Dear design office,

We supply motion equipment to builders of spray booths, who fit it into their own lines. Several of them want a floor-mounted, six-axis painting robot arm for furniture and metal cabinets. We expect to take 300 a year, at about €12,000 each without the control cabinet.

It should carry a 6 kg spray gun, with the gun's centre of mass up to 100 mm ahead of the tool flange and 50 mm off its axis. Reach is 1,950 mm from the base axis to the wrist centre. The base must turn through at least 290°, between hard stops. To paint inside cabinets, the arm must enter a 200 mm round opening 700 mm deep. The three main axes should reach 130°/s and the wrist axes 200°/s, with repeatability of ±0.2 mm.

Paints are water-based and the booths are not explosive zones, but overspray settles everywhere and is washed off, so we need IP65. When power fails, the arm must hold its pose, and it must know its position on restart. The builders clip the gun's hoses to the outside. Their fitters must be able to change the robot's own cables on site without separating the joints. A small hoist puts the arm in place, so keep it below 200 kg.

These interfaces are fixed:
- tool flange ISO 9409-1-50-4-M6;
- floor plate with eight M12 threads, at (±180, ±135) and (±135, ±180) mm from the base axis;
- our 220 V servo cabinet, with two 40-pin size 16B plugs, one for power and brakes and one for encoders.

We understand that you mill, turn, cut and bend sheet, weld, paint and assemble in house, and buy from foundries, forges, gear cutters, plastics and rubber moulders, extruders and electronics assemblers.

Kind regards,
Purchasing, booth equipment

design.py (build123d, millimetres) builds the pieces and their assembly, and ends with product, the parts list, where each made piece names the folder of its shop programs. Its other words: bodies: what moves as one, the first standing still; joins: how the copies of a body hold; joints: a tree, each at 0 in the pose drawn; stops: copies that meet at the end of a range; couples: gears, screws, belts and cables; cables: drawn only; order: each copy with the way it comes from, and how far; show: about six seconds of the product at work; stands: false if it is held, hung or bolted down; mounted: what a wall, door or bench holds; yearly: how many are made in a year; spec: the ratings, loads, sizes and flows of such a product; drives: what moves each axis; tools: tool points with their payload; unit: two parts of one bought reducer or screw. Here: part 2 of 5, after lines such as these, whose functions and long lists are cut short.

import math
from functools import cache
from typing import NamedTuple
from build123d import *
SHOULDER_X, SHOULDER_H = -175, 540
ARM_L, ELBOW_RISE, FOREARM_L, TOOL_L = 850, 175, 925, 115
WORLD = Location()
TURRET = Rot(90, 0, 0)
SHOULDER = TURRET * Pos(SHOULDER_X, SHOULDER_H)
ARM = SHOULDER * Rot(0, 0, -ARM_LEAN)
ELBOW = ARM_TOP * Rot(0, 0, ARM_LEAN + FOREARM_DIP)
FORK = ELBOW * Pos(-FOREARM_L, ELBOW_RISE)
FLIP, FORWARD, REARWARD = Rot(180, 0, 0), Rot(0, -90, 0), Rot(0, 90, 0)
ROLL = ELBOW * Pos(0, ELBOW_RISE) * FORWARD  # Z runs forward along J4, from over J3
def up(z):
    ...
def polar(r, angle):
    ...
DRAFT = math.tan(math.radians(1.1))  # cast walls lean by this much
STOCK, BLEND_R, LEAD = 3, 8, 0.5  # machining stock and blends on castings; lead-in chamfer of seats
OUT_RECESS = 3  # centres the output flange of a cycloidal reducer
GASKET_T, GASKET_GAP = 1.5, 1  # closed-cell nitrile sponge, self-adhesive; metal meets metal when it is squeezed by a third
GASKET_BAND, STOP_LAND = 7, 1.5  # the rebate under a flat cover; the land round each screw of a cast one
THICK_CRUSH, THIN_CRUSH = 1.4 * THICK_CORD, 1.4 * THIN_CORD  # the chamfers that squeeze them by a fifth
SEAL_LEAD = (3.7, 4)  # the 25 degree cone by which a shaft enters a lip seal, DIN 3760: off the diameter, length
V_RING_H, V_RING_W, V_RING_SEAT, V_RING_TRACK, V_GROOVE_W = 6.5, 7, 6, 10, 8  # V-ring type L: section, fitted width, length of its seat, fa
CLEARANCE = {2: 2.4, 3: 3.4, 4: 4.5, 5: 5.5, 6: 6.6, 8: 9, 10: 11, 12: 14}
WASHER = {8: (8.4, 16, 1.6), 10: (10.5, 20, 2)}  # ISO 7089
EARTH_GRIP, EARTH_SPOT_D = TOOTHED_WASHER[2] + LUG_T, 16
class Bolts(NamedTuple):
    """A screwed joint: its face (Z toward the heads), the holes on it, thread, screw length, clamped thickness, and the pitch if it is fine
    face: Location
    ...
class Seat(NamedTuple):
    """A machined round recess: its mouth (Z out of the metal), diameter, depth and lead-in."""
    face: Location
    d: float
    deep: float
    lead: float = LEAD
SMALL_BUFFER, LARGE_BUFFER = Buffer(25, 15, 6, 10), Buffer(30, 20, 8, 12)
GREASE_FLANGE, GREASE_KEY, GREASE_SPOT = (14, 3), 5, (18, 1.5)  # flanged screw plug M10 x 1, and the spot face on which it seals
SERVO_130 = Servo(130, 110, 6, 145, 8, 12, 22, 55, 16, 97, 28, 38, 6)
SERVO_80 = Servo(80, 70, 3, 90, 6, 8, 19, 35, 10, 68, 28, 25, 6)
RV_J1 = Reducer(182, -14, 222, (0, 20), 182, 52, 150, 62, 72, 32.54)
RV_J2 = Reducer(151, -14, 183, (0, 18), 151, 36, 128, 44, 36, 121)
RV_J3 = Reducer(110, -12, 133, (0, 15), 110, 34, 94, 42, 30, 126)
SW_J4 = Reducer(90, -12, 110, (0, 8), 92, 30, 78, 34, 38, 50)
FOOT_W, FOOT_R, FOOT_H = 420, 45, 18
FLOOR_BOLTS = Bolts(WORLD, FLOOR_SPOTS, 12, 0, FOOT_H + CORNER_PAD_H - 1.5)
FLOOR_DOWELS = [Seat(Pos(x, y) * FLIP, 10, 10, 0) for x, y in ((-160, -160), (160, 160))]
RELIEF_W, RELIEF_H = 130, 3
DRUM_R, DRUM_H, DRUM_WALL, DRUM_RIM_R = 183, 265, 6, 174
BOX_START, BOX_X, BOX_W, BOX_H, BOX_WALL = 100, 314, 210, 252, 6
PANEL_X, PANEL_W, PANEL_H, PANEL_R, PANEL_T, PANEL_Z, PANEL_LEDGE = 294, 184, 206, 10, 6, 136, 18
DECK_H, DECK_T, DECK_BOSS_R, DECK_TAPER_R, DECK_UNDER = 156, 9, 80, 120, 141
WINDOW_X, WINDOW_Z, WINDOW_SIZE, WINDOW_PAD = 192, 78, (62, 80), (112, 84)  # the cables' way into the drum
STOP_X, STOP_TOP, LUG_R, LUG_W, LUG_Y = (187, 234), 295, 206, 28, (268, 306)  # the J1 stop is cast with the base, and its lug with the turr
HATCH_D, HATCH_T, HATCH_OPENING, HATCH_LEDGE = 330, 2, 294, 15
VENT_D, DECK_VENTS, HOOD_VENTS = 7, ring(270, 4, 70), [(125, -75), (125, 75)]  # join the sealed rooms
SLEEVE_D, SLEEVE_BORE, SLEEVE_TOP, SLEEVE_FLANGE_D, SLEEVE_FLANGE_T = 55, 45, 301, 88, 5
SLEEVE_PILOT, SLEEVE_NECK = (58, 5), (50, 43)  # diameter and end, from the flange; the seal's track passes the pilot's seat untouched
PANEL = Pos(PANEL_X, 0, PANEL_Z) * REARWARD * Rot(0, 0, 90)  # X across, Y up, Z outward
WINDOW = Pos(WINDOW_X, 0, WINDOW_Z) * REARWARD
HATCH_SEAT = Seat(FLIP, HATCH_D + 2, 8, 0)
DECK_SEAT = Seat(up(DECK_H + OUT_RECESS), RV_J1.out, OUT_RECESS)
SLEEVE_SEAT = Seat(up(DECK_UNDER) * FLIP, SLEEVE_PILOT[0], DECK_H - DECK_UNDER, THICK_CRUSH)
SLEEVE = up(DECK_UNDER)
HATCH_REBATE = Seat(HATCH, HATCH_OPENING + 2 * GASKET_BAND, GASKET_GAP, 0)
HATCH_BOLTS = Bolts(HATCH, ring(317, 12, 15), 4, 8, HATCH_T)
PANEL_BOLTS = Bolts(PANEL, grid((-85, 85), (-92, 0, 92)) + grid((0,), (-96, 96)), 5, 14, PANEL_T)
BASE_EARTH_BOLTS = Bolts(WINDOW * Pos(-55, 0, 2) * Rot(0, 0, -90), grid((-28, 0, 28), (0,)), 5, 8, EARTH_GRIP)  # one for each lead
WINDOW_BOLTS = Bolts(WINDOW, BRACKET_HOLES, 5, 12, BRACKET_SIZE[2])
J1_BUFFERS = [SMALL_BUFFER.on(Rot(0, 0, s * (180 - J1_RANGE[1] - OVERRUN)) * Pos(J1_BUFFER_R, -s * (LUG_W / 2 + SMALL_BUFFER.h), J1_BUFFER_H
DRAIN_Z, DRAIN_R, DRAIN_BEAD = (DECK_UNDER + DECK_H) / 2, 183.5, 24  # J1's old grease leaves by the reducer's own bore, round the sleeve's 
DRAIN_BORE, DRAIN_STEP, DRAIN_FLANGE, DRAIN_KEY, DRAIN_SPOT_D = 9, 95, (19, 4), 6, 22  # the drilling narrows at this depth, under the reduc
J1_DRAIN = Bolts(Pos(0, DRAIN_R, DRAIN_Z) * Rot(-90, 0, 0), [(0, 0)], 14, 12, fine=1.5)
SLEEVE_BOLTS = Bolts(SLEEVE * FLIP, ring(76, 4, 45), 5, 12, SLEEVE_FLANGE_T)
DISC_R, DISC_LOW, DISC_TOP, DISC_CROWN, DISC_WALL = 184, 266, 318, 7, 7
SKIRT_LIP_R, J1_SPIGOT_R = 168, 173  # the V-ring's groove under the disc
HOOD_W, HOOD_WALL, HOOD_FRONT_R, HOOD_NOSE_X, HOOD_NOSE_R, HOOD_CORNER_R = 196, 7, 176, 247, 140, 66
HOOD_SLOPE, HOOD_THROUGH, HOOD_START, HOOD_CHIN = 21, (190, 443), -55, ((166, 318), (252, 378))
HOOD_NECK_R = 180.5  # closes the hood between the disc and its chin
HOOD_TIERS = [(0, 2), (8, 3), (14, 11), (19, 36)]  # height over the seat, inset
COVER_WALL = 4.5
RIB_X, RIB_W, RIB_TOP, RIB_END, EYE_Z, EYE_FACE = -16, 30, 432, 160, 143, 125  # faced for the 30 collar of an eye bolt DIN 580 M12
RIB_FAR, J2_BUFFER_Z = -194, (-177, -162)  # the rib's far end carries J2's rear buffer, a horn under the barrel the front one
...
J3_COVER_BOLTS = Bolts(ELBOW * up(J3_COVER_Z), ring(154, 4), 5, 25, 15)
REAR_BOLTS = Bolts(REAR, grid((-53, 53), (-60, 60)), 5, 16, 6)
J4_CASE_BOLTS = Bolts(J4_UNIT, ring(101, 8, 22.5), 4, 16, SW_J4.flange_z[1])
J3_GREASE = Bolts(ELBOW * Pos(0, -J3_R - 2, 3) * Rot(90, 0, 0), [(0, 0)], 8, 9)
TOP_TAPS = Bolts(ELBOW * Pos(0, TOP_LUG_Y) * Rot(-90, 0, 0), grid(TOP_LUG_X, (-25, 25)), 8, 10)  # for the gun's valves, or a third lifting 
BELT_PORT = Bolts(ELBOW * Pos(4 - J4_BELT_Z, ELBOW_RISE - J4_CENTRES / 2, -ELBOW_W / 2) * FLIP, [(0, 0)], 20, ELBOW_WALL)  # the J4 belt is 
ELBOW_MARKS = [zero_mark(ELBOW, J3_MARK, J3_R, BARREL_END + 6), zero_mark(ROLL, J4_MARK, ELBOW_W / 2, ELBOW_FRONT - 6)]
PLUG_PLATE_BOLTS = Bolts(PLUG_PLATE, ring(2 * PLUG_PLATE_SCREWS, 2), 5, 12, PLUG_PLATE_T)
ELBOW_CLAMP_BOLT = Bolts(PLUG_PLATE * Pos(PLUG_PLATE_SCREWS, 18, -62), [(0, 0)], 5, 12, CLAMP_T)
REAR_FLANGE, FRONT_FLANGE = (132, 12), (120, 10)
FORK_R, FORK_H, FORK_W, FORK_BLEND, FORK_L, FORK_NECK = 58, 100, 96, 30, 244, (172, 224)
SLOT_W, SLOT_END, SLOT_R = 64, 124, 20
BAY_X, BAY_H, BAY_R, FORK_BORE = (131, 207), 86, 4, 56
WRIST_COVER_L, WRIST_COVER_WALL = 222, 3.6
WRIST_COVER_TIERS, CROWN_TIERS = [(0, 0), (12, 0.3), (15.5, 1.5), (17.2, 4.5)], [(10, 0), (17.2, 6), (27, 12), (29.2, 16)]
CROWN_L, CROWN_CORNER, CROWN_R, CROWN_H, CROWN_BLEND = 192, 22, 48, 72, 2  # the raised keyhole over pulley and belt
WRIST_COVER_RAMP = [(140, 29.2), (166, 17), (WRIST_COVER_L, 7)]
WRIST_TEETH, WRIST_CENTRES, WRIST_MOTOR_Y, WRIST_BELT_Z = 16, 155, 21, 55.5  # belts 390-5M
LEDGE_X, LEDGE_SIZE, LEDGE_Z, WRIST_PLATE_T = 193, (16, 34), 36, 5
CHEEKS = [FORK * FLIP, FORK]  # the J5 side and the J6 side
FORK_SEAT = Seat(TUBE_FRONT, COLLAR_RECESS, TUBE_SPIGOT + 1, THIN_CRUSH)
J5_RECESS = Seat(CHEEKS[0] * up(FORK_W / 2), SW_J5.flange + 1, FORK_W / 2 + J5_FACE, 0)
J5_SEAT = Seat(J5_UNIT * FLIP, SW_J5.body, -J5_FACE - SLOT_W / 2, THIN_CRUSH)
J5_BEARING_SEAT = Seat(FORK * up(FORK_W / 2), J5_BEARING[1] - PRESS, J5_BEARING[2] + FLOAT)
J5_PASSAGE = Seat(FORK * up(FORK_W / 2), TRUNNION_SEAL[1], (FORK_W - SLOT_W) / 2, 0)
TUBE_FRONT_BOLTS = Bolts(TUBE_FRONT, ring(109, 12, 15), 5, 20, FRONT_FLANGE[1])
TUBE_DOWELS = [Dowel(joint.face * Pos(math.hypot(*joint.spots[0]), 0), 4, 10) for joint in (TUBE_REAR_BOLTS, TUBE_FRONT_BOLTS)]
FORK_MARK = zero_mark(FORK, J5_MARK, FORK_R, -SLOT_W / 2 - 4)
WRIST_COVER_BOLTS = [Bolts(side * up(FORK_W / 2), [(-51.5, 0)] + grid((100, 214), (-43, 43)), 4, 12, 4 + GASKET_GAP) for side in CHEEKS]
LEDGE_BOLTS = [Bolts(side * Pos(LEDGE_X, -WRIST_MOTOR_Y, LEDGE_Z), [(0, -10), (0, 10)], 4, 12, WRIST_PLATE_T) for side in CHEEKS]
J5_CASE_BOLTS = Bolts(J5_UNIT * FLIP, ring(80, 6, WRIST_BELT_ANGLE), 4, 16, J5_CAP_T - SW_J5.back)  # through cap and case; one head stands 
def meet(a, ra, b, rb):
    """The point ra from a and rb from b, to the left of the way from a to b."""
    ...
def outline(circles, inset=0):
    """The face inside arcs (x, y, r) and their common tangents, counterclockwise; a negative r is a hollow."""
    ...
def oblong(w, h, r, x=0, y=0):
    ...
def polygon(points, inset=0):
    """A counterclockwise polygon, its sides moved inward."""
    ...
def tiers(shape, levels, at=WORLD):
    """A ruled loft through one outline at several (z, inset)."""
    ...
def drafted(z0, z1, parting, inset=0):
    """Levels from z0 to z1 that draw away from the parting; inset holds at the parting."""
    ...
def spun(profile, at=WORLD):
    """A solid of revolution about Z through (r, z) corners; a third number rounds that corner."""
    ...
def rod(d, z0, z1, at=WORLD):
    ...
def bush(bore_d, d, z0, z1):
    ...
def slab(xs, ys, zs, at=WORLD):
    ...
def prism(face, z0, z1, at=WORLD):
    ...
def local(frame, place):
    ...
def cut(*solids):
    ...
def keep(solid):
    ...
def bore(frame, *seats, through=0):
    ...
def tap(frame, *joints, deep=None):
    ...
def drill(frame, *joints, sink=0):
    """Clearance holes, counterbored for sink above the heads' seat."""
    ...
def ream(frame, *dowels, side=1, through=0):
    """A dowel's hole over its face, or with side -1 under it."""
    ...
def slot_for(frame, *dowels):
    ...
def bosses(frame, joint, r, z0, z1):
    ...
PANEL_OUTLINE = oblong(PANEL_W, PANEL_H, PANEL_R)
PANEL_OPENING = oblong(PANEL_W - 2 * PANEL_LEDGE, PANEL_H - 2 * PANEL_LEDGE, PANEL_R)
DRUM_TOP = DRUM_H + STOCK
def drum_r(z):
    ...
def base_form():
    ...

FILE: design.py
@cache
def base_core():
    under, wall = DECK_H - DECK_T, lambda z: drum_r(z) - DRUM_WALL
    with BuildPart() as box:
        add(tiers(oblong(PANEL_X - BOX_START - 12, BOX_W, 14, (PANEL_X + BOX_START - 2) / 2), drafted(FOOT_H + BOX_WALL, BOX_H - BOX_WALL, FOOT_H, BOX_WALL)))
        cut(spun([(0, 0), (drum_r(0), 0), (drum_r(DRUM_H), DRUM_H), (0, DRUM_H)]))
        cut(prism(outline(oblong(WINDOW_PAD[1], WINDOW_PAD[0], 8, 16 - WINDOW_PAD[1] / 2)), -40, 0, WINDOW), *bosses(WORLD, BASE_EARTH_BOLTS, EARTH_SPOT_D / 2 - 1, -4, 2))
        cut(prism(outline(oblong(STOP_X[1] - DRUM_R + 16, 44, 8, (STOP_X[1] + DRUM_R) / 2)), BOX_H - 14, BOX_H))
    with BuildPart() as core:
        add(spun([(0, -STOCK - 1), (HATCH_OPENING / 2, -STOCK - 1), (HATCH_OPENING / 2, HATCH_LEDGE), (wall(HATCH_LEDGE), HATCH_LEDGE, 6), (wall(under), under, 6),
                  (DECK_TAPER_R, under), (DECK_BOSS_R, DECK_UNDER + 0.5), (DECK_BOSS_R - 8, DECK_UNDER - STOCK), (SLEEVE_SEAT.d / 2 - STOCK, DECK_UNDER - STOCK), (SLEEVE_SEAT.d / 2 - STOCK, DECK_H + STOCK),
                  (DECK_BOSS_R - 11, DECK_H + STOCK), (DECK_BOSS_R - 8, DECK_H + OUT_RECESS + STOCK), (DECK_BOSS_R + 2, DECK_H + OUT_RECESS + STOCK), (DECK_BOSS_R + 8, DECK_H),
                  (wall(DECK_H), DECK_H, 6), (wall(DRUM_H - 14), DRUM_H - 14), (DRUM_RIM_R, DRUM_H - 6), (DRUM_RIM_R, DRUM_TOP + 1), (0, DRUM_TOP + 1)]))
        rib = polygon([(DECK_BOSS_R + 4, under + 2), (DECK_BOSS_R + 4, under - 4), (DRUM_R + 5, under - 50), (DRUM_R + 5, under + 2)])
        cut(*[prism(rib, -3.5, 3.5, Rot(0, 0, a) * TURRET) for a in range(45, 360, 90)])
        cut(*bosses(WORLD, HATCH_BOLTS, 6, -14, 0), rod(DRAIN_BEAD, DECK_BOSS_R - 10 - DRAIN_R, 0, J1_DRAIN.face))
        add(box.part)
        add(prism(outline(oblong(*WINDOW_SIZE[::-1], 12)), -35, 10, WINDOW))
        add(prism(outline(PANEL_OPENING), -20, STOCK + 1, PANEL))
        add(prism(outline(PANEL_OUTLINE, 1), STOCK, BOX_X - PANEL_X + 2, PANEL))
    return core.part


def make_base():
    with BuildPart() as base:
        add(base_form())
        cut(base_core())
        span = (-FOOT_W, FOOT_W)
        cut(slab(span, span, (-10, 0)), rod(2 * DRUM_R + 4, DRUM_H, DRUM_TOP + 5))
        for turn in (0, 90):
            cut(slab(span, (-RELIEF_W / 2, RELIEF_W / 2), (-1, RELIEF_H), Rot(0, 0, turn)))
        cut(rod(2 * DECK_BOSS_R + 30, 0, 10, DECK_SEAT.face), rod(2 * DECK_BOSS_R, 0, 10, SLEEVE_SEAT.face))
        cut(*[slab((-STOP_X[1], STOP_X[1]), (-20, 20), (0, 10), stud.face) & slab((DRUM_R + 2, BOX_X), span, (DRUM_H + 1, STOP_TOP + 1)) for stud in J1_BUFFERS])
        cut(prism(outline(PANEL_OUTLINE, -0.5), 0, 30, PANEL), prism(outline(PANEL_OPENING, -GASKET_BAND), -GASKET_GAP, 1, PANEL))
        cut(*bosses(WORLD, BASE_EARTH_BOLTS, EARTH_SPOT_D / 2, 0, 5))
        bore(WORLD, HATCH_SEAT, HATCH_REBATE, DECK_SEAT, SLEEVE_SEAT, BASE_MARK, *FLOOR_DOWELS)
        slot_for(WORLD, J1_DOWEL)
        wide = (J1_DRAIN.m - J1_DRAIN.pitch) / 2
        cut(spun([(0, 0), (wide, 0), (wide, -DRAIN_STEP), (DRAIN_BORE / 2, -DRAIN_STEP - 0.6), (DRAIN_BORE / 2, -DRAIN_R), (0, -DRAIN_R)], J1_DRAIN.face), rod(DRAIN_SPOT_D, 0, STOCK, J1_DRAIN.face))
        drill(WORLD, FLOOR_BOLTS, sink=6)
        drill(WORLD, J1_OUT_BOLTS)
        cut(*[rod(VENT_D, DECK_H - DECK_T - 1, DECK_H + 1, Pos(at)) for at in DECK_VENTS])
        tap(WORLD, HATCH_BOLTS, SLEEVE_BOLTS, PANEL_BOLTS, *J1_BUFFERS, WINDOW_BOLTS, BASE_EARTH_BOLTS, J1_DRAIN)
    return base.part


UPRIGHT = local(TURRET, WORLD)
AT_SHOULDER = local(TURRET, SHOULDER)
LOBE = [(0, 0, J2_R), (*meet(LOBE_AT, LOBE_R + LOBE_BLEND, (0, 0), J2_R + LOBE_BLEND), -LOBE_BLEND), (*LOBE_AT, LOBE_R)]
HOOD_CORNER = (-math.sqrt((HOOD_FRONT_R - 20) ** 2 - (HOOD_W / 2 - 20) ** 2), HOOD_W / 2 - 20)


def hood_nose(tip, shoulder):
    """The hood's plan from where it begins to narrow round to the other side."""
    x, y = polar(HOOD_NOSE_R - HOOD_CORNER_R, 19)
    half = [(shoulder, -8, HOOD_W / 2 - 8), (tip - HOOD_NOSE_R + x, -y, HOOD_CORNER_R)]
    return half + [(tip - HOOD_NOSE_R, 0, HOOD_NOSE_R)] + [(x, -y, r) for x, y, r in half[::-1]]


HOOD_PLAN = [(0, 0, HOOD_FRONT_R), (HOOD_CORNER[0], -HOOD_CORNER[1], 20), *hood_nose(HOOD_NOSE_X, 60), (*HOOD_CORNER, 20)]
HOOD_BOSS_R = 9
HORN_PLAN = oblong(*HORN_SIZE, 4, 0, 2 - HORN_SIZE[1] / 2)


def hood_y(x):
    return HOOD_THROUGH[1] + (HOOD_THROUGH[0] - x) * math.tan(math.radians(HOOD_SLOPE))


def hood_x(x):
    """Where the plan's x lies along the sloping seat."""
    return (x - HOOD_THROUGH[0]) / math.cos(math.radians(HOOD_SLOPE))


HOOD_FRONT = hood_x(HOOD_START) + 1
HOOD_OUTLINE = [(HOOD_FRONT + 40, 40 - HOOD_W / 2, 40), *hood_nose(hood_x(HOOD_NOSE_X) - 2, hood_x(60)), (HOOD_FRONT + 40, HOOD_W / 2 - 40, 40)]


@cache
def turret_form():
    (x0, y0), (x1, y1) = HOOD_CHIN
    side = [(-190, y0 - 10), (x0 - 13, y0 - 10), (x1, y1), (x1, hood_y(x1) + 5), (HOOD_START + 12, hood_y(HOOD_START + 12) + 5),
            (HOOD_START + 6, hood_y(HOOD_START) + 12), (-110, hood_y(HOOD_START) + 12), (-190, SHOULDER_H)]
    with BuildPart() as hood:
        add(prism(outline(HOOD_PLAN), DISC_LOW, SHOULDER_H + 60, UPRIGHT))
        keep(tiers(side, drafted(-HOOD_W / 2 - 1, HOOD_W / 2 + 1, 0)))
    with BuildPart() as rib:
        add(tiers(upright_oblong(RIB_X, RIB_W, DISC_TOP - 8, RIB_TOP + 2), drafted(-RIB_END, RIB_END, 0, -DRAFT * RIB_END)))
        fillet(rib.edges().filter_by(Axis.Y).filter_by(lambda e: abs(e.center().Z) > RIB_END - 1), 11)
        add(Solid.make_loft([(up(z) * polygon(upright_oblong(RIB_X, RIB_W, RIB_TOP - deep, RIB_TOP + 2), inset)).outer_wire() for z, deep, inset in ((RIB_FAR, 22, 0.7), (15 - RIB_END, 42, -0.2))]))  # the buffer's bracket
    with BuildPart() as blend:
        add(spun([(0, DISC_TOP - 20), (2 * DISC_R, DISC_TOP - 20), (2 * DISC_R, DISC_TOP - DISC_CROWN - 0.3), (0, DISC_TOP + DISC_CROWN - 0.3)], UPRIGHT))
        add(prism(outline(HOOD_PLAN, 0.2), DISC_TOP - 10, DISC_TOP + 30, UPRIGHT))
        add(prism(outline(oblong(RIB_W - 0.4, 2 * RIB_END - 0.4, 11, RIB_X)), DISC_TOP - 10, DISC_TOP + 30, UPRIGHT))
        fillet(blend.edges().filter_by(lambda e: all(DISC_TOP - 4 < v.Y < DISC_TOP + DISC_CROWN for v in e.vertices())), BLEND_R)
        keep(rod(2 * DISC_R - 7, DISC_TOP - 5, DISC_TOP + 20, UPRIGHT))
        keep(slab((-HOOD_FRONT_R + 25, x0 - 6), (0, SHOULDER_H), (-DISC_R, DISC_R)))
    with BuildPart() as chin:
        add(prism(polygon(CHIN, -1), CHIN_END, 0))
        add(tiers(HORN_PLAN, [(CHIN_END - HORN_FOOT_H, 0), (CHIN_END, -HORN_FOOT_FLARE)], local(TURRET, HORN)))
        keep(tiers(CHIN, drafted(HORN_Z[0], 0, 0)))
    with BuildPart() as form:
        low, far, near = DISC_LOW - STOCK, BARREL_END - SPIGOT_H - STOCK, J2_COVER_Z + STOCK
        add(spun([(0, low), (DISC_R, low), (DISC_R, DISC_TOP, 3), (0, DISC_TOP + DISC_CROWN)], UPRIGHT))
        add(hood.part)
        add(rod(2 * HOOD_NECK_R, DISC_TOP - 5, y0 + 18, UPRIGHT) & slab((x0 - 16, DISC_R), (0, y1), (-80, 80)))
        add(rib.part)
        add(blend.part)
        add(tiers(upright_oblong(-LUG_R + 15, 30, *LUG_Y), drafted(-LUG_W / 2, LUG_W / 2, 0)))
        add(tiers(LOBE, drafted(0, near, 0, -DRAFT * J2_COVER_Z), AT_SHOULDER))
        add(spun([(0, far), (J2_R + DRAFT * (J2_COVER_Z + far), far), (J2_R + DRAFT * J2_COVER_Z, 0), (0, 0)], AT_SHOULDER))
        add(spun([(0, RIDGE_END), (RIDGE_R, RIDGE_END, 6), (RIDGE_R + 1.5, 0), (4, J2_COVER_Z - 10), (0, J2_COVER_Z - 10)], AT_SHOULDER * Pos(RIDGE_AT)))
        add(tiers(oblong(*PAD_SIZE, 5, PAD_X, PAD_Y), [(HOOD_W / 2 - 8, 0), (PAD_Z + 2, 1)]))
        add(chin.part)
        add(tiers(HORN_PLAN, drafted(*HORN_Z, HORN_Z[1], -1.5), local(TURRET, HORN)))
        add(spun([(0, J1_FACE - STOCK), (J1_RING_R, J1_FACE - STOCK), (J1_RING_R, low + 1), (0, low + 1)], UPRIGHT))
        add(rod(2 * (POCKET_R + 8), POCKET_FLOOR - 8, low + 1, UPRIGHT * Pos(J1_OFFSET, 0)))
    return form.part


def upright_oblong(x, w, y0, y1):
    return [(x - w / 2, y0), (x + w / 2, y0), (x + w / 2, y1), (x - w / 2, y1)]


def barrel_mouth(far, room_r, spigot_r):
    """A barrel's core narrows at its end, under the V-ring's spigot."""
    cored = spigot_r - SPIGOT_WALL - 2
    return [(0, far), (cored, far), (cored, BARREL_END + 3), (room_r, BARREL_END - SPIGOT_H + MOUTH_L)]


@cache
def turret_cores():
    (x0, y0), (x1, y1) = HOOD_CHIN
    inner, pad, at_motor = DISC_R - DISC_WALL, J1_MOTOR_FACE + STOCK, UPRIGHT * Pos(J1_OFFSET, 0)
    feed = slab((-FEED_W / 2, FEED_W / 2), (FEED_LOW, DISC_TOP), (J1_BEARING_BOSS_R - 8, J1_RING_R))
    with BuildPart() as under:
        add(spun([(J1_RING_R + 1, J1_FACE - STOCK - 1), (SKIRT_LIP_R, J1_FACE - STOCK - 1), (SKIRT_LIP_R, DISC_LOW + 9), (inner, DISC_LOW + 16), (inner, DISC_TOP - DISC_WALL + 1, 5), (J1_RING_R - 17, DISC_TOP - DISC_WALL + 3),
                  (J1_RING_R - 17, J1_FACE + 36), (J1_RING_R - 1, J1_FACE + 24), (J1_RING_R - 1, J1_FACE - STOCK - 0.5)], UPRIGHT))
        cut(slab((-DISC_R, DISC_R), (-HOOD_W / 2 - 1, HOOD_W / 2 + 1), (J1_ROOF + 3, DISC_TOP), UPRIGHT), rod(2 * (POCKET_R + 7.5), POCKET_FLOOR - 7.5, DISC_TOP, at_motor), feed)
    with BuildPart() as low:
        add(prism(outline(HOOD_PLAN, HOOD_WALL), J1_FLOOR, DISC_TOP + 30, UPRIGHT))
        keep(rod(2 * (HOOD_NECK_R - HOOD_WALL), 0, SHOULDER_H, UPRIGHT))
    with BuildPart() as room:
        add(prism(outline(HOOD_PLAN, HOOD_WALL), DISC_TOP + 9, SHOULDER_H + 60, UPRIGHT))
        top = hood_y(HOOD_START + 22)
        keep(prism(polygon([(-190, y0), (x0 - 12, y0), (x1, y1 + 11), (x1, hood_y(x1) + 7), (HOOD_START + 22, top + 7), (HOOD_START + 17, top - 8), (-190, top - 8)]), -HOOD_W, HOOD_W))
        add(low.part)
        add(prism(polygon(CHIN, HOOD_WALL + 1), HOOD_WALL + 1 - HOOD_W / 2, -HOOD_WALL))
        front = [(HOOD_FRONT - 10, -HOOD_W), (HOOD_FRONT + 41, -HOOD_W), (HOOD_FRONT + 41, HOOD_W), (HOOD_FRONT - 10, HOOD_W)]
        cut(prism(polygon(front), -10, 20, local(TURRET, HOOD)) - prism(outline(HOOD_OUTLINE, HOOD_WALL + 2), -11, 21, local(TURRET, HOOD)))  # a land for the gasket's front corners
        cut(rod(2 * J2_R, -HOOD_W, HOOD_W, AT_SHOULDER), *bosses(TURRET, HOOD_BOLTS, HOOD_BOSS_R, -18, 20), *bosses(TURRET, J2_COVER_BOLTS, 9, -20, 10))
        cut(*bosses(TURRET, BRACKET_STUDS, 8, -5, 2), prism(outline(oblong(30, 16, 7, 7)), -12, 0, local(TURRET, HOOD_CLAMP_BOLT.face)))
        cut(prism(outline(oblong(SERVO_130.frame, SERVO_130.frame, 24)), J1_FLOOR - 1, pad, at_motor))
        cut(prism(outline(oblong(PAD_SIZE[0], PAD_SIZE[1] - 8, 8, PAD_X, PAD_Y)), PAD_Z - 20, PAD_Z))
    with BuildPart() as motor_room:
        land = J2_R - J2_ROOM_R
        add(tiers(LOBE, [(J2_MOTOR_FACE - 1, MOTOR_ROOM_WALL), (J2_COVER_Z - 24, MOTOR_ROOM_WALL), (J2_COVER_Z - 8, land), (J2_COVER_Z + STOCK + 1, land)], AT_SHOULDER))
        add(rod(2 * J2_ROOM_R, J2_POCKET, J2_MOTOR_FACE, AT_SHOULDER))
        cut(*bosses(TURRET, J2_COVER_BOLTS, 9, -20, 10), rod(SERVO_130.circle + 24, J2_POCKET - 1, J2_MOTOR_FACE + STOCK, AT_SHOULDER), *bosses(TURRET, J2_GREASE, 10, -30, 0))
    with BuildPart() as core:
        add(room.part)
        add(motor_room.part)
        far, seat = BARREL_END - SPIGOT_H - STOCK - 1, J2_FACE - STOCK
        add(spun([*barrel_mouth(far, J2_ROOM_R, J2_SPIGOT_R), (J2_ROOM_R, J2_FACE + 2), (RV_J2.flange / 2 + 3, J2_FACE + 2), (RV_J2.flange / 2, seat), (RV_J2.pilot / 2 - STOCK, seat), (RV_J2.pilot / 2 - STOCK, seat + J2_SEAT.deep),
                  (SERVO_130.pilot / 2 - STOCK, seat + J2_SEAT.deep), (SERVO_130.pilot / 2 - STOCK, J2_MOTOR_FACE + 10), (0, J2_MOTOR_FACE + 10)], AT_SHOULDER))
        add(slab((J2_ROOM_R - 20, J2_R + 20), (-34, 34), J2_WINDOW, AT_SHOULDER * Rot(0, 0, -45)))  # cable windows
        add(slab((J2_ROOM_R - 10, J2_R + 6), (-48, -22), (J2_MOTOR_FACE - 1, HOOD_W / 2 - HOOD_WALL), AT_SHOULDER))
        chamber = RV_J1.pilot / 2 - STOCK
        boss, cored = J1_BEARING_Z - 2, J1_BEARING[1] / 2 - STOCK
        add(spun([(0, J1_FACE - STOCK - 1), (chamber, J1_FACE - STOCK - 1), (chamber, J1_ROOF, 5), (J1_BEARING_BOSS_R + 1, J1_ROOF, 3), (J1_BEARING_BOSS_R, boss), (cored, boss), (cored, J1_ROOF), (SLEEVE_D / 2 + 3, J1_ROOF),
                  (SLEEVE_D / 2 + 3, pad + 1), (0, pad + 1)], UPRIGHT) - feed)
        add(rod(2 * POCKET_R, POCKET_FLOOR, pad + 1, at_motor))
    return core.part, under.part

def make_turret():
    with BuildPart() as turret:
        add(turret_form())
        cut(*turret_cores())
        cut(rod(2 * J1_RING_R + 10, J1_FACE - 10, J1_FACE, UPRIGHT))
        cut(spun([(DISC_R - 20, DISC_LOW - 10), (DISC_R + 5, DISC_LOW - 10), (DISC_R + 5, DISC_LOW), (DISC_R - 20, DISC_LOW)], UPRIGHT))
        cut(UPRIGHT * bush(2 * J1_SPIGOT_R, 2 * (J1_SPIGOT_R + V_GROOVE_W), DRUM_H, DRUM_H + V_RING_W))
        cut(prism(outline(oblong(SERVO_130.frame + 1, SERVO_130.frame + 1, 18, J1_OFFSET)), J1_MOTOR_FACE, J1_MOTOR_FACE + 4, UPRIGHT))
        cut(prism(polygon([(x, hood_y(x) + rise) for x, rise in ((HOOD_START, 0), (HOOD_NOSE_X + 10, 0), (HOOD_NOSE_X + 10, 30), (HOOD_START, 30))]), -HOOD_W / 2 - 2, HOOD_W / 2 + 2))
        cut(prism(outline(LOBE, -3), J2_COVER_Z, J2_COVER_Z + 10, AT_SHOULDER), rod(SERVO_130.circle + 26, J2_MOTOR_FACE, J2_MOTOR_FACE + 10, AT_SHOULDER))
        barrel_end(AT_SHOULDER, J2_R, J2_SPIGOT_R)
        cut(rod(RV_J2.flange + 8, J2_FACE - 10, J2_FACE, AT_SHOULDER))
        cut(slab((-50, 50), (-30, 30), (0, 5), local(TURRET, PAD_TAPS.face)))
        cut(*[slab((RIB_X - RIB_W, RIB_X + RIB_W), (RIB_TOP, RIB_TOP + 10), zs) for zs in ((EYE_FACE, -RIB_FAR), (RIB_FAR - 1, -EYE_FACE))])
        cut(slab((-HORN_SIZE[0], HORN_SIZE[0]), (0, 10), (HORN_Z[0] - 1, J2_BUFFER_Z[1] + LARGE_BUFFER.d / 2 + 2), local(TURRET, HORN)))
        cut(rod(2 * J1_BEARING_BOSS_R + 6, J1_BEARING_Z - 5, J1_BEARING_Z, UPRIGHT))
        bore(TURRET, J1_SEAT, J1_MOTOR_SEAT, J1_SEAL_SEAT, J1_BEARING_SEAT, J2_SEAT, J2_MOTOR_SEAT, mouth(SHOULDER, J2_SPIGOT_R))
        cut(*bosses(TURRET, BRACKET_STUDS, 9, 0, 5))
        tap(TURRET, J1_CASE_BOLTS, J1_MOTOR_BOLTS, BRACKET_STUDS, HOOD_BOLTS, PAD_TAPS, EYE_TAPS, *J2_BUFFERS, J2_CASE_BOLTS, J2_MOTOR_BOLTS, J2_COVER_BOLTS)
        spot_face(TURRET, J1_GREASE)
        tap(TURRET, J1_GREASE, HOOD_CLAMP_BOLT, deep=J1_FLOOR - J1_ROOF + 2)
        grease_port(TURRET, J2_GREASE, J2_R + 2 - SERVO_130.pilot / 2)
        bore(TURRET, *TURRET_MARKS)
        cut(*[rod(VENT_D, J1_ROOF, J1_FLOOR + 1, UPRIGHT * Pos(at)) for at in HOOD_VENTS])
    return turret.part


def barrel_end(at, r, spigot_r):
    """The end of a joint's barrel, with the spigot that carries the V-ring."""
    end = BARREL_END - SPIGOT_H
    cut(spun([(0, end - 10), (r + 5, end - 10), (r + 5, BARREL_END), (spigot_r, BARREL_END), (spigot_r, end), (0, end)], at))


def mouth(frame, spigot_r):
    """The bore of a barrel's end, past which the cable loop rolls."""
    return Seat(frame * up(BARREL_END - SPIGOT_H) * FLIP, 2 * (spigot_r - SPIGOT_WALL), MOUTH_L)


def grease_port(frame, port, deep):
    tap(frame, port)
    cut(rod(port.m - port.pitch, -deep - 2, 0, port.places(frame)[0]))


def spot_face(frame, *ports):
    cut(*[spot for port in ports for spot in bosses(frame, port, GREASE_SPOT[0] / 2, 0, STOCK)])


ARM_OUTLINE = [(0, 0, LOW_HUB.r + 1), (*meet(ARM_BACK[:2], ARM_BACK[2] + ARM_BLEND, (0, 0), LOW_HUB.r + 1 + ARM_BLEND), -ARM_BLEND), ARM_BACK, (0, ARM_L, TOP_HUB.r + 1), (*ARM_FRONT[:2], -ARM_FRONT[2])]
HUBS = (LOW_HUB, TOP_HUB)


def cap_bolts(hub):
    """Evenly spaced round the cap's edge."""
    edge = (FLIP * outline(hub.cap, CAP_SCREW_INSET)).outer_wire()
    return Bolts(hub.cap_seat * FLIP, [(round(p.X, 1), round(p.Y, 1)) for p in edge.positions([k / CAP_SCREWS for k in range(CAP_SCREWS)])], 4, 10, CAP_T)


CAP_BOLTS = [cap_bolts(hub) for hub in HUBS]


@cache
def lower_arm_form():
    with BuildPart() as form:
        add(tiers(ARM_OUTLINE, drafted(ARM_FAR, ARM_NEAR, ARM_PARTING, -1)))
        fillet([e for face in form.faces().filter_by(Axis.Z) for e in face.edges()], ARM_EDGE_R)
        for hub in HUBS:
            at, top, foot = local(ARM, hub.frame), hub.face + OUT_RECESS + STOCK, ARM_NEAR - ARM_EDGE_R - 2
            flare = spun([(0, ARM_NEAR - 2), (hub.r + HUB_FILLET + 5, ARM_NEAR - 2), (hub.r + HUB_FILLET + 5, ARM_NEAR - 0.3), (hub.r - 0.5, ARM_NEAR - 0.3, HUB_FILLET), (hub.r - 0.5, ARM_COLLAR + 2), (0, ARM_COLLAR + 2)], at)
            add(flare & tiers(ARM_OUTLINE, [(ARM_NEAR - 3, ARM_EDGE_R - 1), (ARM_COLLAR + STOCK, ARM_EDGE_R + 4)]))
            add(spun([(0, foot), (hub.r + 0.6, foot), (hub.r, ARM_COLLAR + STOCK), (hub.boss_r + DRAFT * (top - ARM_COLLAR), ARM_COLLAR + STOCK), (hub.boss_r, top), (0, top)], at))
        for face, s in J3_LUGS:
            plan = lambda x0, x1: oblong(x1 - x0, J3_LUG_W + 2, 3, (x0 + x1) / 2, s * (J3_LUG_W / 2 - 1))
            add(tiers(plan(*J3_LUG_X), [(ARM_NEAR - 3, -1.1), (J3_LUG_END, 0)], local(ARM, face)))
            if s > 0:  # the upper lug stands on an ear
                add(tiers(plan(TOP_HUB.boss_r, J3_LUG_X[1]), drafted(*J3_EAR_Z, ARM_PARTING, -2.5), local(ARM, face)))
    return form.part


@cache
def lower_arm_core():
    far, near = ARM_FAR + ARM_WALL, ARM_NEAR - ARM_WALL
    swell = (local(ARM, STRIKE) * Pos(0, STRIKE_WALL - ARM_WALL - STRIKE_R)).position
    with BuildPart() as core:
        add(tiers([*ARM_OUTLINE, (swell.X, swell.Y, -STRIKE_R)], drafted(far, near, ARM_PARTING, ARM_WALL)))
        fillet([e for face in core.faces().filter_by(Axis.Z) for e in face.edges()], ARM_EDGE_R - ARM_WALL)
        for hub in HUBS:
            at, top = local(ARM, hub.frame), hub.face + OUT_RECESS + STOCK
            add(rod(2 * hub.room_r - 2, ARM_NEAR + 2, ARM_COLLAR + STOCK + 1, at))
            first, last = hub.slot
            add(rod(2 * hub.room_r - 2, near - 10, ARM_NEAR + 2, at) & prism(polygon([(0, 0), *[polar(2 * hub.r, a) for a in (first, (first + last) / 2, last)]]), ARM_FAR, 0, at))
            boss = lambda z: hub.boss_r + DRAFT * (top - z)
            cut(spun([(0, ARM_FAR), (hub.cap_r + 9, ARM_FAR), (hub.cap_r + 2, far + 13), (boss(far + 20), far + 17), (boss(ARM_COLLAR + 5), ARM_COLLAR + 5), (0, ARM_COLLAR + 5)], at))
            cut(tiers(hub.cap, [(far - 1, -4), (far + CAP_RIM_T, -1)], at))
            floor, (port_w, angles) = hub.face - hub.floor - GREASE_SPOT[1], hub.ports
            add(spun([(0, ARM_FAR - 1), (hub.cup_r + DRAFT * (floor - ARM_FAR), ARM_FAR - 1), (hub.cup_r, floor, 3), (0, floor)], at))
            add(prism(outline(hub.hole), ARM_FAR - 1, far + 20, at))
            add([prism(outline(oblong(PORT_H, port_w, PORT_R)), hub.cup_r / 2, hub.boss_r + 5, at * up(PORT_Z) * Rot(0, 0, a) * REARWARD) for a in angles])
            fillet(core.edges(Select.NEW), PORT_EDGE)
        cut(*[boss for joint in CAP_BOLTS for boss in bosses(ARM, joint, 5.5, -13.5, 0)])
        cut(*[boss for joint in ARM_CLAMP_BOLTS for boss in bosses(ARM, joint, 7, ARM_BOSS_Z - ARM_NEAR, 0)], *bosses(ARM, ARM_EARTH_BOLT, EARTH_SPOT_D / 2 - 1, ARM_BOSS_Z - ARM_NEAR, 2))
        cut(*[prism(outline([(*at, 7.5) for at in pair]), -18, 0, local(ARM, ARM_HOSE_TAPS.face)) for pair in HOSE_PADS], prism(outline(oblong(30, 34, 8, J3_BUFFER_R, -J3_LUG_W / 2)), near - 5, ARM_NEAR, local(ARM, J3_LUGS[0][0])))
    return core.part


def make_lower_arm():
    with BuildPart() as arm:
        add(lower_arm_form())
        cut(lower_arm_core())
        for hub in HUBS:
            at = local(ARM, hub.frame)
            cut(rod(2 * hub.boss_r + 20, 0, 10, local(ARM, hub.out_seat.face)))
            cut(spun([(hub.room_r - 5, ARM_COLLAR), (hub.r + 0.5, ARM_COLLAR), (hub.r + 0.5, ARM_COLLAR + 5), (hub.room_r - 5, ARM_COLLAR + 5)], at))
            cut(prism(outline(hub.cap, -0.5), -CAP_T - 1, 0, local(ARM, hub.cap_seat)), prism(outline(hub.cap, CAP_GASKET[0]), -1, GASKET_GAP, local(ARM, hub.cap_seat)))
        flat = SMALL_BUFFER.d / 2 + 2
        cut(*[slab((J3_LUG_X[0] - 1, J3_LUG_X[1] + 5), sorted((0, -5 * s)), (J3_BUFFER_Z - flat, J3_LUG_END + 1), local(ARM, face)) for face, s in J3_LUGS])
        cut(*bosses(ARM, ARM_EARTH_BOLT, EARTH_SPOT_D / 2, 0, 5))
        bore(ARM, *[hub.out_seat for hub in HUBS], *ARM_MARKS)
        slot_for(ARM, *HUB_DOWELS)
        tap(ARM, *CAP_BOLTS, *ARM_CLAMP_BOLTS, ARM_EARTH_BOLT, ARM_HOSE_TAPS, *J3_BUFFERS)
        spot_face(ARM, *HUB_DRAINS)
        tap(ARM, *HUB_DRAINS, deep=LOW_HUB.floor + 3)
        drill(ARM, *HUB_BOLTS)
        for hub, joint in zip(HUBS, HUB_BOLTS):
            cut(*bosses(ARM, joint, WASHER[joint.m][1] / 2 + 1, hub.floor, hub.floor + 2 * STOCK))
    return arm.part


ALONG_ROLL = local(ELBOW, ROLL)


def elbow_top(x):
    return ELBOW_TOP[0] + (ELBOW_TOP[1] - ELBOW_TOP[0]) * (x + ELBOW_FRONT) / (ELBOW_FRONT + ELBOW_REAR)


def elbow_box(x0, x1, inset=0):
    side = [(x0, ELBOW_LOW), (x1, ELBOW_LOW), (x1, elbow_top(x1)), (x0, elbow_top(x0))]
    flank, chamfer_z = ELBOW_W / 2 - inset, ELBOW_W / 2 - ELBOW_CHAMFER - 0.4 * inset
    edge = inset + flank - chamfer_z
    return tiers(side, [(-flank, edge), (-chamfer_z, inset), (0, inset - DRAFT * chamfer_z), (chamfer_z, inset), (flank, edge)])


def elbow_web():
    foot = polar(J3_R - 1, 201)
    return [(WEB_FRONT - 6, ELBOW_LOW + 18), foot, (WEB_REAR, -10), (WEB_REAR, ELBOW_LOW + 18)]


@cache
def elbow_form():
    front, rear, far, near = ELBOW_FRONT + STOCK, ELBOW_REAR + STOCK, BARREL_END - SPIGOT_H - STOCK, J3_COVER_Z + STOCK
    with BuildPart() as form:
        add(elbow_box(-front - 20, rear + 20))
        keep(spun([(0, -rear), (120, -rear), (120, front - NOSE_CONE - 25), (NOSE_R, ELBOW_FRONT), (NOSE_R - 3, front), (0, front)], ALONG_ROLL))
        ends, flank = oblong(TOP_LUG_W, TOP_LUG_L, 4), TOP_LUG_W / 2 + DRAFT * TOP_LUG_L / 2
        plan = outline([ends[0], (flank - TOP_LUG_L, 0, TOP_LUG_L), *ends[1:3], (TOP_LUG_L - flank, 0, TOP_LUG_L), ends[3]])
        add([prism(plan, -15, 2, local(ELBOW, TOP_TAPS.face) * Pos(x, 0)) for x in TOP_LUG_X])
        fillet(form.edges(Select.NEW), TOP_LUG_BLEND)
        add(tiers(elbow_web(), [(-ELBOW_W / 2 + 1, DRAFT * ELBOW_W / 2), (0, 0), (WEB_NEAR - 10, DRAFT * WEB_NEAR), (WEB_NEAR, 11)]))
        add(spun([(0, far), (J3_R + DRAFT * (J3_COVER_Z + far), far), (J3_R + DRAFT * J3_COVER_Z, 0), (J3_R - DRAFT * STOCK, near), (0, near)]))
        add(tiers(oblong(J3_RIB_R - J3_ROOM_R + 10, J3_RIB_W, 3, (J3_RIB_R + J3_ROOM_R - 10) / 2), drafted(J3_RIB_END, 0, 0, DRAFT * J3_BUFFER_Z), Rot(0, 0, J3_RIB_ANGLE)))
    return form.part


@cache
def elbow_core():
    far, seat = BARREL_END - SPIGOT_H - STOCK - 1, J3_FACE - STOCK
    with BuildPart() as motor_room:
        add(rod(2 * J3_ROOM_R, J3_MOTOR_FACE - 1, J3_COVER_Z + STOCK + 1))
        cut(*bosses(ELBOW, J3_COVER_BOLTS, 7.5, -20, 10), rod(SERVO_80.circle + 18, 0, J3_MOTOR_FACE + STOCK))
    with BuildPart() as core:
        add(elbow_box(WEB_POCKET[0] - 20, ELBOW_REAR + 30, ELBOW_WALL))
        add(prism(polygon(elbow_web(), ELBOW_WALL + 1), J3_WINDOW[0], WEB_NEAR - ELBOW_WALL - 1))
        keep(slab((WEB_POCKET[0], ELBOW_REAR + STOCK + 1), (0, 300), (-100, 100)))
        cut(slab((-ELBOW_FRONT, -J4_BULKHEAD), (WEB_POCKET[1], 300), (-100, 100)), *bosses(ELBOW, TOP_TAPS, 8, -22, 0))
        cut(rod(2 * J3_R - 3, -100, 100), *bosses(ELBOW, REAR_BOLTS, 8, -20, 10))
        cut(*[prism(outline(oblong(25, 14, 6, side * 6)), -17, 0, at) for at, side in zip(PLUG_PLATE_BOLTS.places(ELBOW) + ELBOW_CLAMP_BOLT.places(ELBOW), (1, -1, 1))])
        add(motor_room.part)
        add(spun([*barrel_mouth(far, J3_ROOM_R, J3_SPIGOT_R), (J3_ROOM_R, J3_FACE + 2), (RV_J3.flange / 2 + 3, J3_FACE + 2), (RV_J3.flange / 2, seat), (RV_J3.pilot / 2 - STOCK, seat), (RV_J3.pilot / 2 - STOCK, seat + J3_SEAT.deep),
                  (SERVO_80.pilot / 2 - STOCK, seat + J3_SEAT.deep), (SERVO_80.pilot / 2 - STOCK, J3_MOTOR_FACE + 10), (0, J3_MOTOR_FACE + 10)]))
        add(slab((5, WEB_REAR - ELBOW_WALL - 1), (22, J3_R + 10), J3_WINDOW))  # cable windows
        add(slab((25, WEB_REAR - ELBOW_WALL - 1), (22, J3_R + 10), (J3_MOTOR_FACE + 6, WEB_NEAR - ELBOW_WALL - 1)))
        recess, pilot = J4_RECESS.d / 2 - STOCK, SW_J4.pilot / 2 - STOCK
        add(spun([(0, J4_BULKHEAD - 1), (pilot, J4_BULKHEAD - 1), (pilot, J4_FACE + STOCK), (recess, J4_FACE + STOCK), (recess, ELBOW_FRONT + STOCK + 1), (0, ELBOW_FRONT + STOCK + 1)], ALONG_ROLL))
    return core.part


def make_elbow_housing():
    with BuildPart() as elbow:
        add(elbow_form())
        cut(elbow_core())
        cut(rod(300, ELBOW_FRONT, ELBOW_FRONT + 10, ALONG_ROLL), rod(300, 0, 10, local(ELBOW, REAR)))
        cut(rod(2 * J3_R + 10, J3_COVER_Z, J3_COVER_Z + 10), rod(SERVO_80.circle + 20, J3_MOTOR_FACE, J3_MOTOR_FACE + 10), rod(RV_J3.flange + 8, J3_FACE - 10, J3_FACE))
        barrel_end(WORLD, J3_R, J3_SPIGOT_R)
        cut(slab((-ELBOW_FRONT, ELBOW_REAR), (TOP_LUG_Y, 300), (-ELBOW_W, ELBOW_W)))
        bore(ELBOW, J3_SEAT, J3_MOTOR_SEAT, J4_BEARING_SEAT, J4_RECESS, J4_SEAT, mouth(ELBOW, J3_SPIGOT_R), *ELBOW_MARKS)
        tap(ELBOW, J3_CASE_BOLTS, J3_MOTOR_BOLTS, J3_COVER_BOLTS, REAR_BOLTS, PLUG_PLATE_BOLTS, ELBOW_CLAMP_BOLT, TOP_TAPS, BELT_PORT)
        tap(ELBOW, J4_CASE_BOLTS, deep=J4_SEAT.deep + 2)
        grease_port(ELBOW, J3_GREASE, J3_R + 2 - SERVO_80.pilot / 2)
    return elbow.part


def cheek(length, corner=8, r=FORK_R, height=FORK_H, blend=FORK_BLEND):
    """The keyhole outline of the fork and its covers."""
    y = height / 2 + blend
    x = math.sqrt((r + blend) ** 2 - y ** 2)
    return [(0, 0, r), (x, -y, -blend), (length - corner, corner - height / 2, corner), (length - corner, height / 2 - corner, corner), (x, y, -blend)]


ALONG_FORK = REARWARD
SIDES = [local(FORK, side) for side in CHEEKS]


@cache
def fork_form():
    side, r = FORK_W / 2 + STOCK, FRONT_FLANGE[0] / 2
    with BuildPart() as form:
        add(spun([(0, FORK_NECK[0]), (FORK_H / 2 - 2, FORK_NECK[0]), (r - 0.5, FORK_NECK[1]), (0, FORK_NECK[1])], ALONG_FORK))
        keep(slab((0, FORK_L), (-r, r), (-side, side)))
        add(tiers(cheek(FORK_NECK[1] + 4), drafted(-side, side, 0, -DRAFT * FORK_W / 2)))
        add(spun([(0, FORK_NECK[1] - 3), (r - 10, FORK_NECK[1] - 3), (r, FORK_NECK[1] - 0.5), (r, FORK_L + STOCK), (0, FORK_L + STOCK)], ALONG_FORK))
    return form.part


@cache
def fork_cores():
    side = FORK_W / 2 + STOCK + 1
    with BuildPart() as slot:
        add(prism(outline(oblong(SLOT_END + 90, SLOT_W, SLOT_R, (SLOT_END - 90) / 2)), -FORK_R - 5, FORK_R + 5, Rot(90, 0, 0)))
        add(rod(J5_SEAT.d - 2 * STOCK, -side, 0))
        add(rod(J5_PASSAGE.d - 2 * STOCK, 0, side))
    with BuildPart() as bay:
        add(prism(outline(oblong(BAY_X[1] - BAY_X[0], BAY_H, BAY_R, sum(BAY_X) / 2)), -side, side))
        add(rod(FORK_BORE, BAY_X[1] - 5, FORK_L + STOCK + 1, ALONG_FORK))
        for at in SIDES:
            xs = (LEDGE_X - LEDGE_SIZE[0] / 2, LEDGE_X + LEDGE_SIZE[0] / 2)
            cut(slab((xs[0], BAY_X[1]), (-BAY_H, LEDGE_SIZE[1] / 2 - WRIST_MOTOR_Y), (LEDGE_Z - 13, LEDGE_Z - 2), at))  # each ledge runs on into the neck, which feeds it
            cut(slab(xs, (-LEDGE_SIZE[1] / 2 - WRIST_MOTOR_Y, LEDGE_SIZE[1] / 2 - WRIST_MOTOR_Y), (LEDGE_Z - 3, LEDGE_Z + 2), at))
    return slot.part, bay.part


def make_wrist_fork():
    with BuildPart() as fork:
        add(fork_form())
        cut(*fork_cores())
        for at in SIDES:
            cut(slab((-FORK_L, FORK_NECK[1]), (-FORK_H, FORK_H), (FORK_W / 2, FORK_W), at))
            cut(slab((LEDGE_X - 10, LEDGE_X + 10), (-BAY_H / 2 + 1, 0), (LEDGE_Z, LEDGE_Z + 5), at))
        cut(rod(200, FORK_L, FORK_L + 10, ALONG_FORK))
        bore(FORK, FORK_SEAT, J5_RECESS, J5_BEARING_SEAT, FORK_MARK)
        ream(FORK, TUBE_DOWELS[1], side=-1)
        bore(FORK, J5_SEAT, J5_PASSAGE, through=1)
        tap(FORK, TUBE_FRONT_BOLTS, *WRIST_COVER_BOLTS)
        tap(FORK, J5_CASE_BOLTS, deep=12)
        tap(FORK, *LEDGE_BOLTS, deep=15)
    return fork.part


# ---------------------------------------------------------------- cast covers; Z = 0 is the joint face
COVER_STOCK = 2.5


def raised(levels):
    """A cover's levels, carried on down through the machining stock."""
    return [(-COVER_STOCK, levels[0][1] - DRAFT * COVER_STOCK), *levels[1:]]


def hollowed(levels, wall=COVER_WALL):
    return [(-COVER_STOCK - 1, levels[0][1] + wall), *[(z - wall * (0.4 if k < len(levels) - 2 else 1), inset + wall * (1 if k < len(levels) - 2 else 0.5)) for k, (z, inset) in enumerate(levels[1:])]]


def land_r(joint):
    return CLEARANCE[joint.m] / 2 + STOP_LAND


def finish_cover(frame, joint, sink):
    """The rim is cut back for the gasket, except for a land round each screw."""
    cut(slab((-400, 400), (-400, 400), (-10, 0)) - bosses(frame, joint, land_r(joint), 0, GASKET_GAP + 1))
    drill(frame, joint, sink=sink)


def scalloped(form, joint, angles):
    """A cover whose screws lie in grooves that open to the side."""
    groove = [(0, 0, SCALLOP_W / 2), (20, 0, SCALLOP_W / 2 + 2)]
    return form - [tiers(groove, [(joint.grip + 0.5, 0), (100, -100 * DRAFT)], Pos(at) * Rot(0, 0, a)) for at, a in zip(joint.spots, angles)]


HOOD_COVER = HOOD * up(GASKET_GAP)

@cache
def hood_cover_mould():
    with BuildPart() as core:
        add(tiers(HOOD_OUTLINE, [(-COVER_STOCK - 1, 8.5), (5.5, 9), (9.5, 13), (14.5, 37)]))
        cut(*bosses(HOOD_COVER, HOOD_BOLTS, 8, -10, 20))
    return tiers(HOOD_OUTLINE, raised(HOOD_TIERS)), core.part


def make_hood_cover():
    with BuildPart() as cover:
        add(hood_cover_mould()[0])
        cut(hood_cover_mould()[1])
        finish_cover(HOOD_COVER, HOOD_BOLTS, 15)
    return cover.part


@cache
def shoulder_cover_mould():
    with BuildPart() as core:
        add(tiers(LOBE, hollowed(J2_COVER_TIERS)))
        cut(*bosses(J2_COVER, J2_COVER_BOLTS, 12, -10, 90))
    return scalloped(tiers(LOBE, raised(J2_COVER_TIERS)), J2_COVER_BOLTS, J2_SCALLOPS), core.part


def make_shoulder_cover():
    with BuildPart() as cover:
        add(shoulder_cover_mould()[0])
        cut(shoulder_cover_mould()[1])
        finish_cover(J2_COVER, J2_COVER_BOLTS, 70)
    return cover.part


def dome(r, levels):
    return spun([(0, levels[0][0]), *[(r - inset, z) for z, inset in levels], (0, levels[-1][0])])


@cache
def elbow_cover_mould():
    with BuildPart() as core:
        add(dome(J3_R, hollowed(J3_COVER_TIERS)))
        cut(*bosses(J3_COVER, J3_COVER_BOLTS, 12, -10, 60))
    return scalloped(dome(J3_R, raised(J3_COVER_TIERS)), J3_COVER_BOLTS, range(0, 360, 90)), core.part


def make_elbow_cover():
    with BuildPart() as cover:
        add(elbow_cover_mould()[0])
        cut(elbow_cover_mould()[1])
        finish_cover(J3_COVER, J3_COVER_BOLTS, 45)
    return cover.part


REAR_COVER = REAR * up(GASKET_GAP)
REAR_OUTLINE = oblong(ELBOW_W, ELBOW_TOP[1] - ELBOW_LOW, 20)


@cache
def rear_cover_mould():
    with BuildPart() as form:
        add(tiers(REAR_OUTLINE, raised([(0, 0), (REAR_COVER_H, 0.4)])))
        fillet(form.edges().group_by(Axis.Z)[-1], 8)
        add(dome(BULGE_D / 2, [(REAR_COVER_H - 2, 0), (BULGE_H, 1.5)]))
        fillet(form.edges().group_by(Axis.Z)[-1], 11)
    with BuildPart() as core:
        add(tiers(REAR_OUTLINE, [(-COVER_STOCK - 1, 6), (REAR_COVER_H - COVER_WALL, 6.3)]))
        fillet(core.edges().group_by(Axis.Z)[-1], 3)
        add(dome(BULGE_D / 2, [(REAR_COVER_H - COVER_WALL - 1, COVER_WALL), (BULGE_H - COVER_WALL, COVER_WALL + 1.5)]))
        fillet(core.edges().group_by(Axis.Z)[-1], 7)
        cut(*bosses(REAR_COVER, REAR_BOLTS, 10.5, -10, REAR_COVER_H))
    return scalloped(form.part, REAR_BOLTS, (225, 135, 315, 45)), core.part


def make_rear_cover():
    with BuildPart() as cover:
        add(rear_cover_mould()[0])
        cut(rear_cover_mould()[1])
        finish_cover(REAR_COVER, REAR_BOLTS, 30)
    return cover.part


WRIST_COVERS = [side * up(FORK_W / 2 + GASKET_GAP) for side in CHEEKS]
WRIST_OUTLINE = cheek(WRIST_COVER_L)


def wrist_shell(wall):
    """The wrist cover's rim and crown, cut down by the ramp toward the tube."""
    rim = [(-COVER_STOCK - 1, wall + 0.5), (WRIST_COVER_TIERS[-1][0] - wall, wall + 1)] if wall else raised(WRIST_COVER_TIERS)
    crown = [(z - wall * (k > 0), inset + 0.6 * wall) for k, (z, inset) in enumerate(CROWN_TIERS)]
    ramp = [(x - wall / 4, z - wall) for x, z in WRIST_COVER_RAMP]
    with BuildPart() as shell:
        add(tiers(WRIST_OUTLINE, rim))
        add(tiers(cheek(CROWN_L, CROWN_CORNER, CROWN_R, CROWN_H, CROWN_BLEND), crown))
        cut(prism(polygon([(ramp[0][0] - 13, ramp[0][1] + 6), *ramp[1:], (WRIST_COVER_L + 5, ramp[-1][1] - 1), (WRIST_COVER_L + 5, 50)]), -FORK_H, FORK_H, Rot(90, 0, 0)))
    return shell.part


@cache
def wrist_cover_mould():
    with BuildPart() as core:
        add(wrist_shell(WRIST_COVER_WALL))
        cut(*bosses(WRIST_COVERS[1], WRIST_COVER_BOLTS[1], 7, -10, 30))
    return wrist_shell(0), core.part


def make_wrist_cover():
    with BuildPart() as cover:
        add(wrist_cover_mould()[0])
        cut(wrist_cover_mould()[1])
        finish_cover(WRIST_COVERS[1], WRIST_COVER_BOLTS[1], 25)
    return cover.part


# ================================================================ turned and milled pieces
# A turned piece is its outside from the back to the front, and its inside likewise, as (r, z).
def stepped(steps, edge=LEAD, inside=False):
    """The (r, z) line of diameters (d, from, to) that follow each other, its sharp edges broken."""
    corners = [(d / 2, z) for d, *ends in steps for z in ends]
    way, line = (1 if inside else -1), []
    for k, (r, z) in enumerate(corners):
        other = k + (1 if k % 2 else -1)
        if not 0 <= other < len(corners) or (corners[other][0] - r) * way > edge + 0.01:
            broken = [(r, z - edge), (r + way * edge, z)] if k % 2 else [(r + way * edge, z), (r, z + edge)]
            line += broken
        else:
            line.append((r, z))
    return line


def crushing(line):
    """An inside line whose front mouth is chamfered for an O-ring."""
    (r, _), (_, z) = line[-2:]
    return line[:-2] + [(r, z - THIN_CRUSH), (r + THIN_CRUSH, z)]


def eased(line, corner, way):
    """A line with one inside corner sloped off, so that the quench starts no crack there."""
    k = line.index(corner)
    return line[:k] + [(corner[0] + dr, corner[1] + dz) for dr, dz in way] + line[k + 1:]


def coned(line, z):
    """An outside line whose broken edge at z is drawn out into a lip seal's lead-in."""
    k = next(k for k, (a, b) in enumerate(zip(line, line[1:])) if z in (a[1], b[1]) and a[0] != b[0] and a[1] != b[1])
    r, drop, long = max(line[k][0], line[k + 1][0]), SEAL_LEAD[0] / 2, SEAL_LEAD[1]
    return line[:k] + ([(r - drop, z), (r, z + long)] if line[k][1] == z else [(r, z - long), (r - drop, z)]) + line[k + 2:]


def turned(outside, inside=None):
    with BuildPart() as blank:
        with BuildSketch(Plane.XZ):
            back = inside[::-1] if inside else [(0, outside[-1][1]), (0, outside[0][1])]
            Polygon(*outside, *back, align=None)
        revolve(axis=Axis.Z)
    return blank.part


SET_SCREW_WAYS = [REARWARD, Rot(0, 0, 90) * REARWARD]  # each hub has one set screw on the shaft's flat and one square to it


def set_screw_holes(m, z, r):
    cut(*[rod(m, 0, r + 1, up(z) * turn) for turn in SET_SCREW_WAYS])


SLEEVE_L = SLEEVE_TOP - DECK_UNDER
SLEEVE_LINES = (coned(stepped([(SLEEVE_FLANGE_D, -SLEEVE_FLANGE_T, 0), (SLEEVE_PILOT[0] - 0.05, 0, SLEEVE_PILOT[1]), (SLEEVE_D - 0.05, SLEEVE_PILOT[1], SLEEVE_L)]), SLEEVE_L),
                stepped([(SLEEVE_BORE, -SLEEVE_FLANGE_T, SLEEVE_L)], 1, inside=True))


def make_cable_sleeve():
    with BuildPart() as sleeve:
        add(turned(*SLEEVE_LINES))
        cut(bush(SLEEVE_NECK[0], SLEEVE_D, SLEEVE_PILOT[1], SLEEVE_NECK[1]))
        drill(SLEEVE, SLEEVE_BOLTS)
    return sleeve.part


def spur_outline(teeth, module=MODULE, backlash=BACKLASH):
    """Involute teeth of 20 degrees, one of them on the X axis."""
    pitch = module * teeth / 2
    base, tip, root = pitch * math.cos(math.radians(20)), pitch + module, pitch - 1.25 * module
    involute = lambda r: math.tan(math.acos(base / r)) - math.acos(base / r)
    half = lambda r: math.degrees((math.pi * module / 2 - backlash) / (2 * pitch) + involute(pitch) - involute(max(r, base)))
    start, edges = max(base, root), []
    radii = [start + (tip - start) * f for f in (0, 0.15, 0.4, 0.7, 1)]
    for k in range(teeth):
        a, step = 360 * k / teeth, 360 / teeth
        rising, falling = [polar(r, a - half(r)) for r in radii], [polar(r, a + half(r)) for r in radii[::-1]]
        edges += [Edge.make_spline([Vector(p) for p in rising]), Edge.make_three_point_arc(rising[-1], polar(tip, a), falling[0]), Edge.make_spline([Vector(p) for p in falling])]
        left, right = polar(root, a + half(root)), polar(root, a + step - half(root))
        edges.append(Edge.make_three_point_arc(left, polar(root, a + step / 2), right))
        if root < base:
            edges += [Edge.make_line(falling[-1], left), Edge.make_line(right, polar(start, a + step - half(root)))]
    return Face(Wire(edges))


PINION_D, WHEEL_D = MODULE * (PINION_Z + 2), MODULE * (WHEEL_Z + 2)
KEYWAY_TO = SERVO_130.shaft / 2 + 2.8  # DIN 6885 key 6 x 6


def pinion_lines(grind=0):
    shoulder = PINION_L - PINION_FACE
    return eased(stepped([(PINION_HUB, 0, shoulder), (PINION_D, shoulder, PINION_L)]), (PINION_HUB / 2, shoulder), [(0, -1), (1, 0)]), stepped([(SERVO_130.shaft - 2 * grind, 0, PINION_L)], inside=True)


def make_j1_pinion():
    with BuildPart() as pinion:
        add(turned(*pinion_lines()))
        cut(rod(PINION_D + 2, PINION_L - PINION_FACE, PINION_L) - prism(spur_outline(PINION_Z), 0, PINION_L + 1))
        cut(slab((0, KEYWAY_TO), (-SERVO_130.key / 2, SERVO_130.key / 2), (0, PINION_L)))
    return pinion.part


def wheel_lines(grind=0):
    inside = stepped([(WHEEL_BORE - 2 * grind, 0, WHEEL_WEB), (WHEEL_RECESS, WHEEL_WEB, WHEEL_FACE)], inside=True)
    return stepped([(WHEEL_D, 0, WHEEL_FACE)]), eased(inside, (WHEEL_RECESS / 2, WHEEL_WEB), [(-2, 0), (0, 2)])


def make_j1_centre_gear():
    with BuildPart() as gear:
        add(turned(*wheel_lines()))
        keep(prism(spur_outline(WHEEL_Z), -1, WHEEL_FACE + 1))
        drill(WHEEL, WHEEL_BOLTS)
    return gear.part


def pitch_r(teeth):
    return teeth * BELT_PITCH / math.tau


class Pulley(NamedTuple):
    """HTD 5M; the rim lies under Z = 0, the teeth above it."""
    teeth: int
    bore: float

    @property
    def r(self):
        return pitch_r(self.teeth) - BELT_LINE

    @property
    def groove_r(self):
        return self.r - GROOVE_DEEP + GROOVE_D / 2

    @property
    def lines(self):
        return stepped([(round(2 * self.r + 4), -PULLEY_RIM, 0), (2 * self.r, 0, PULLEY_W)], 0.3), stepped([(self.bore, -PULLEY_RIM, PULLEY_W)], 0.3, inside=True)
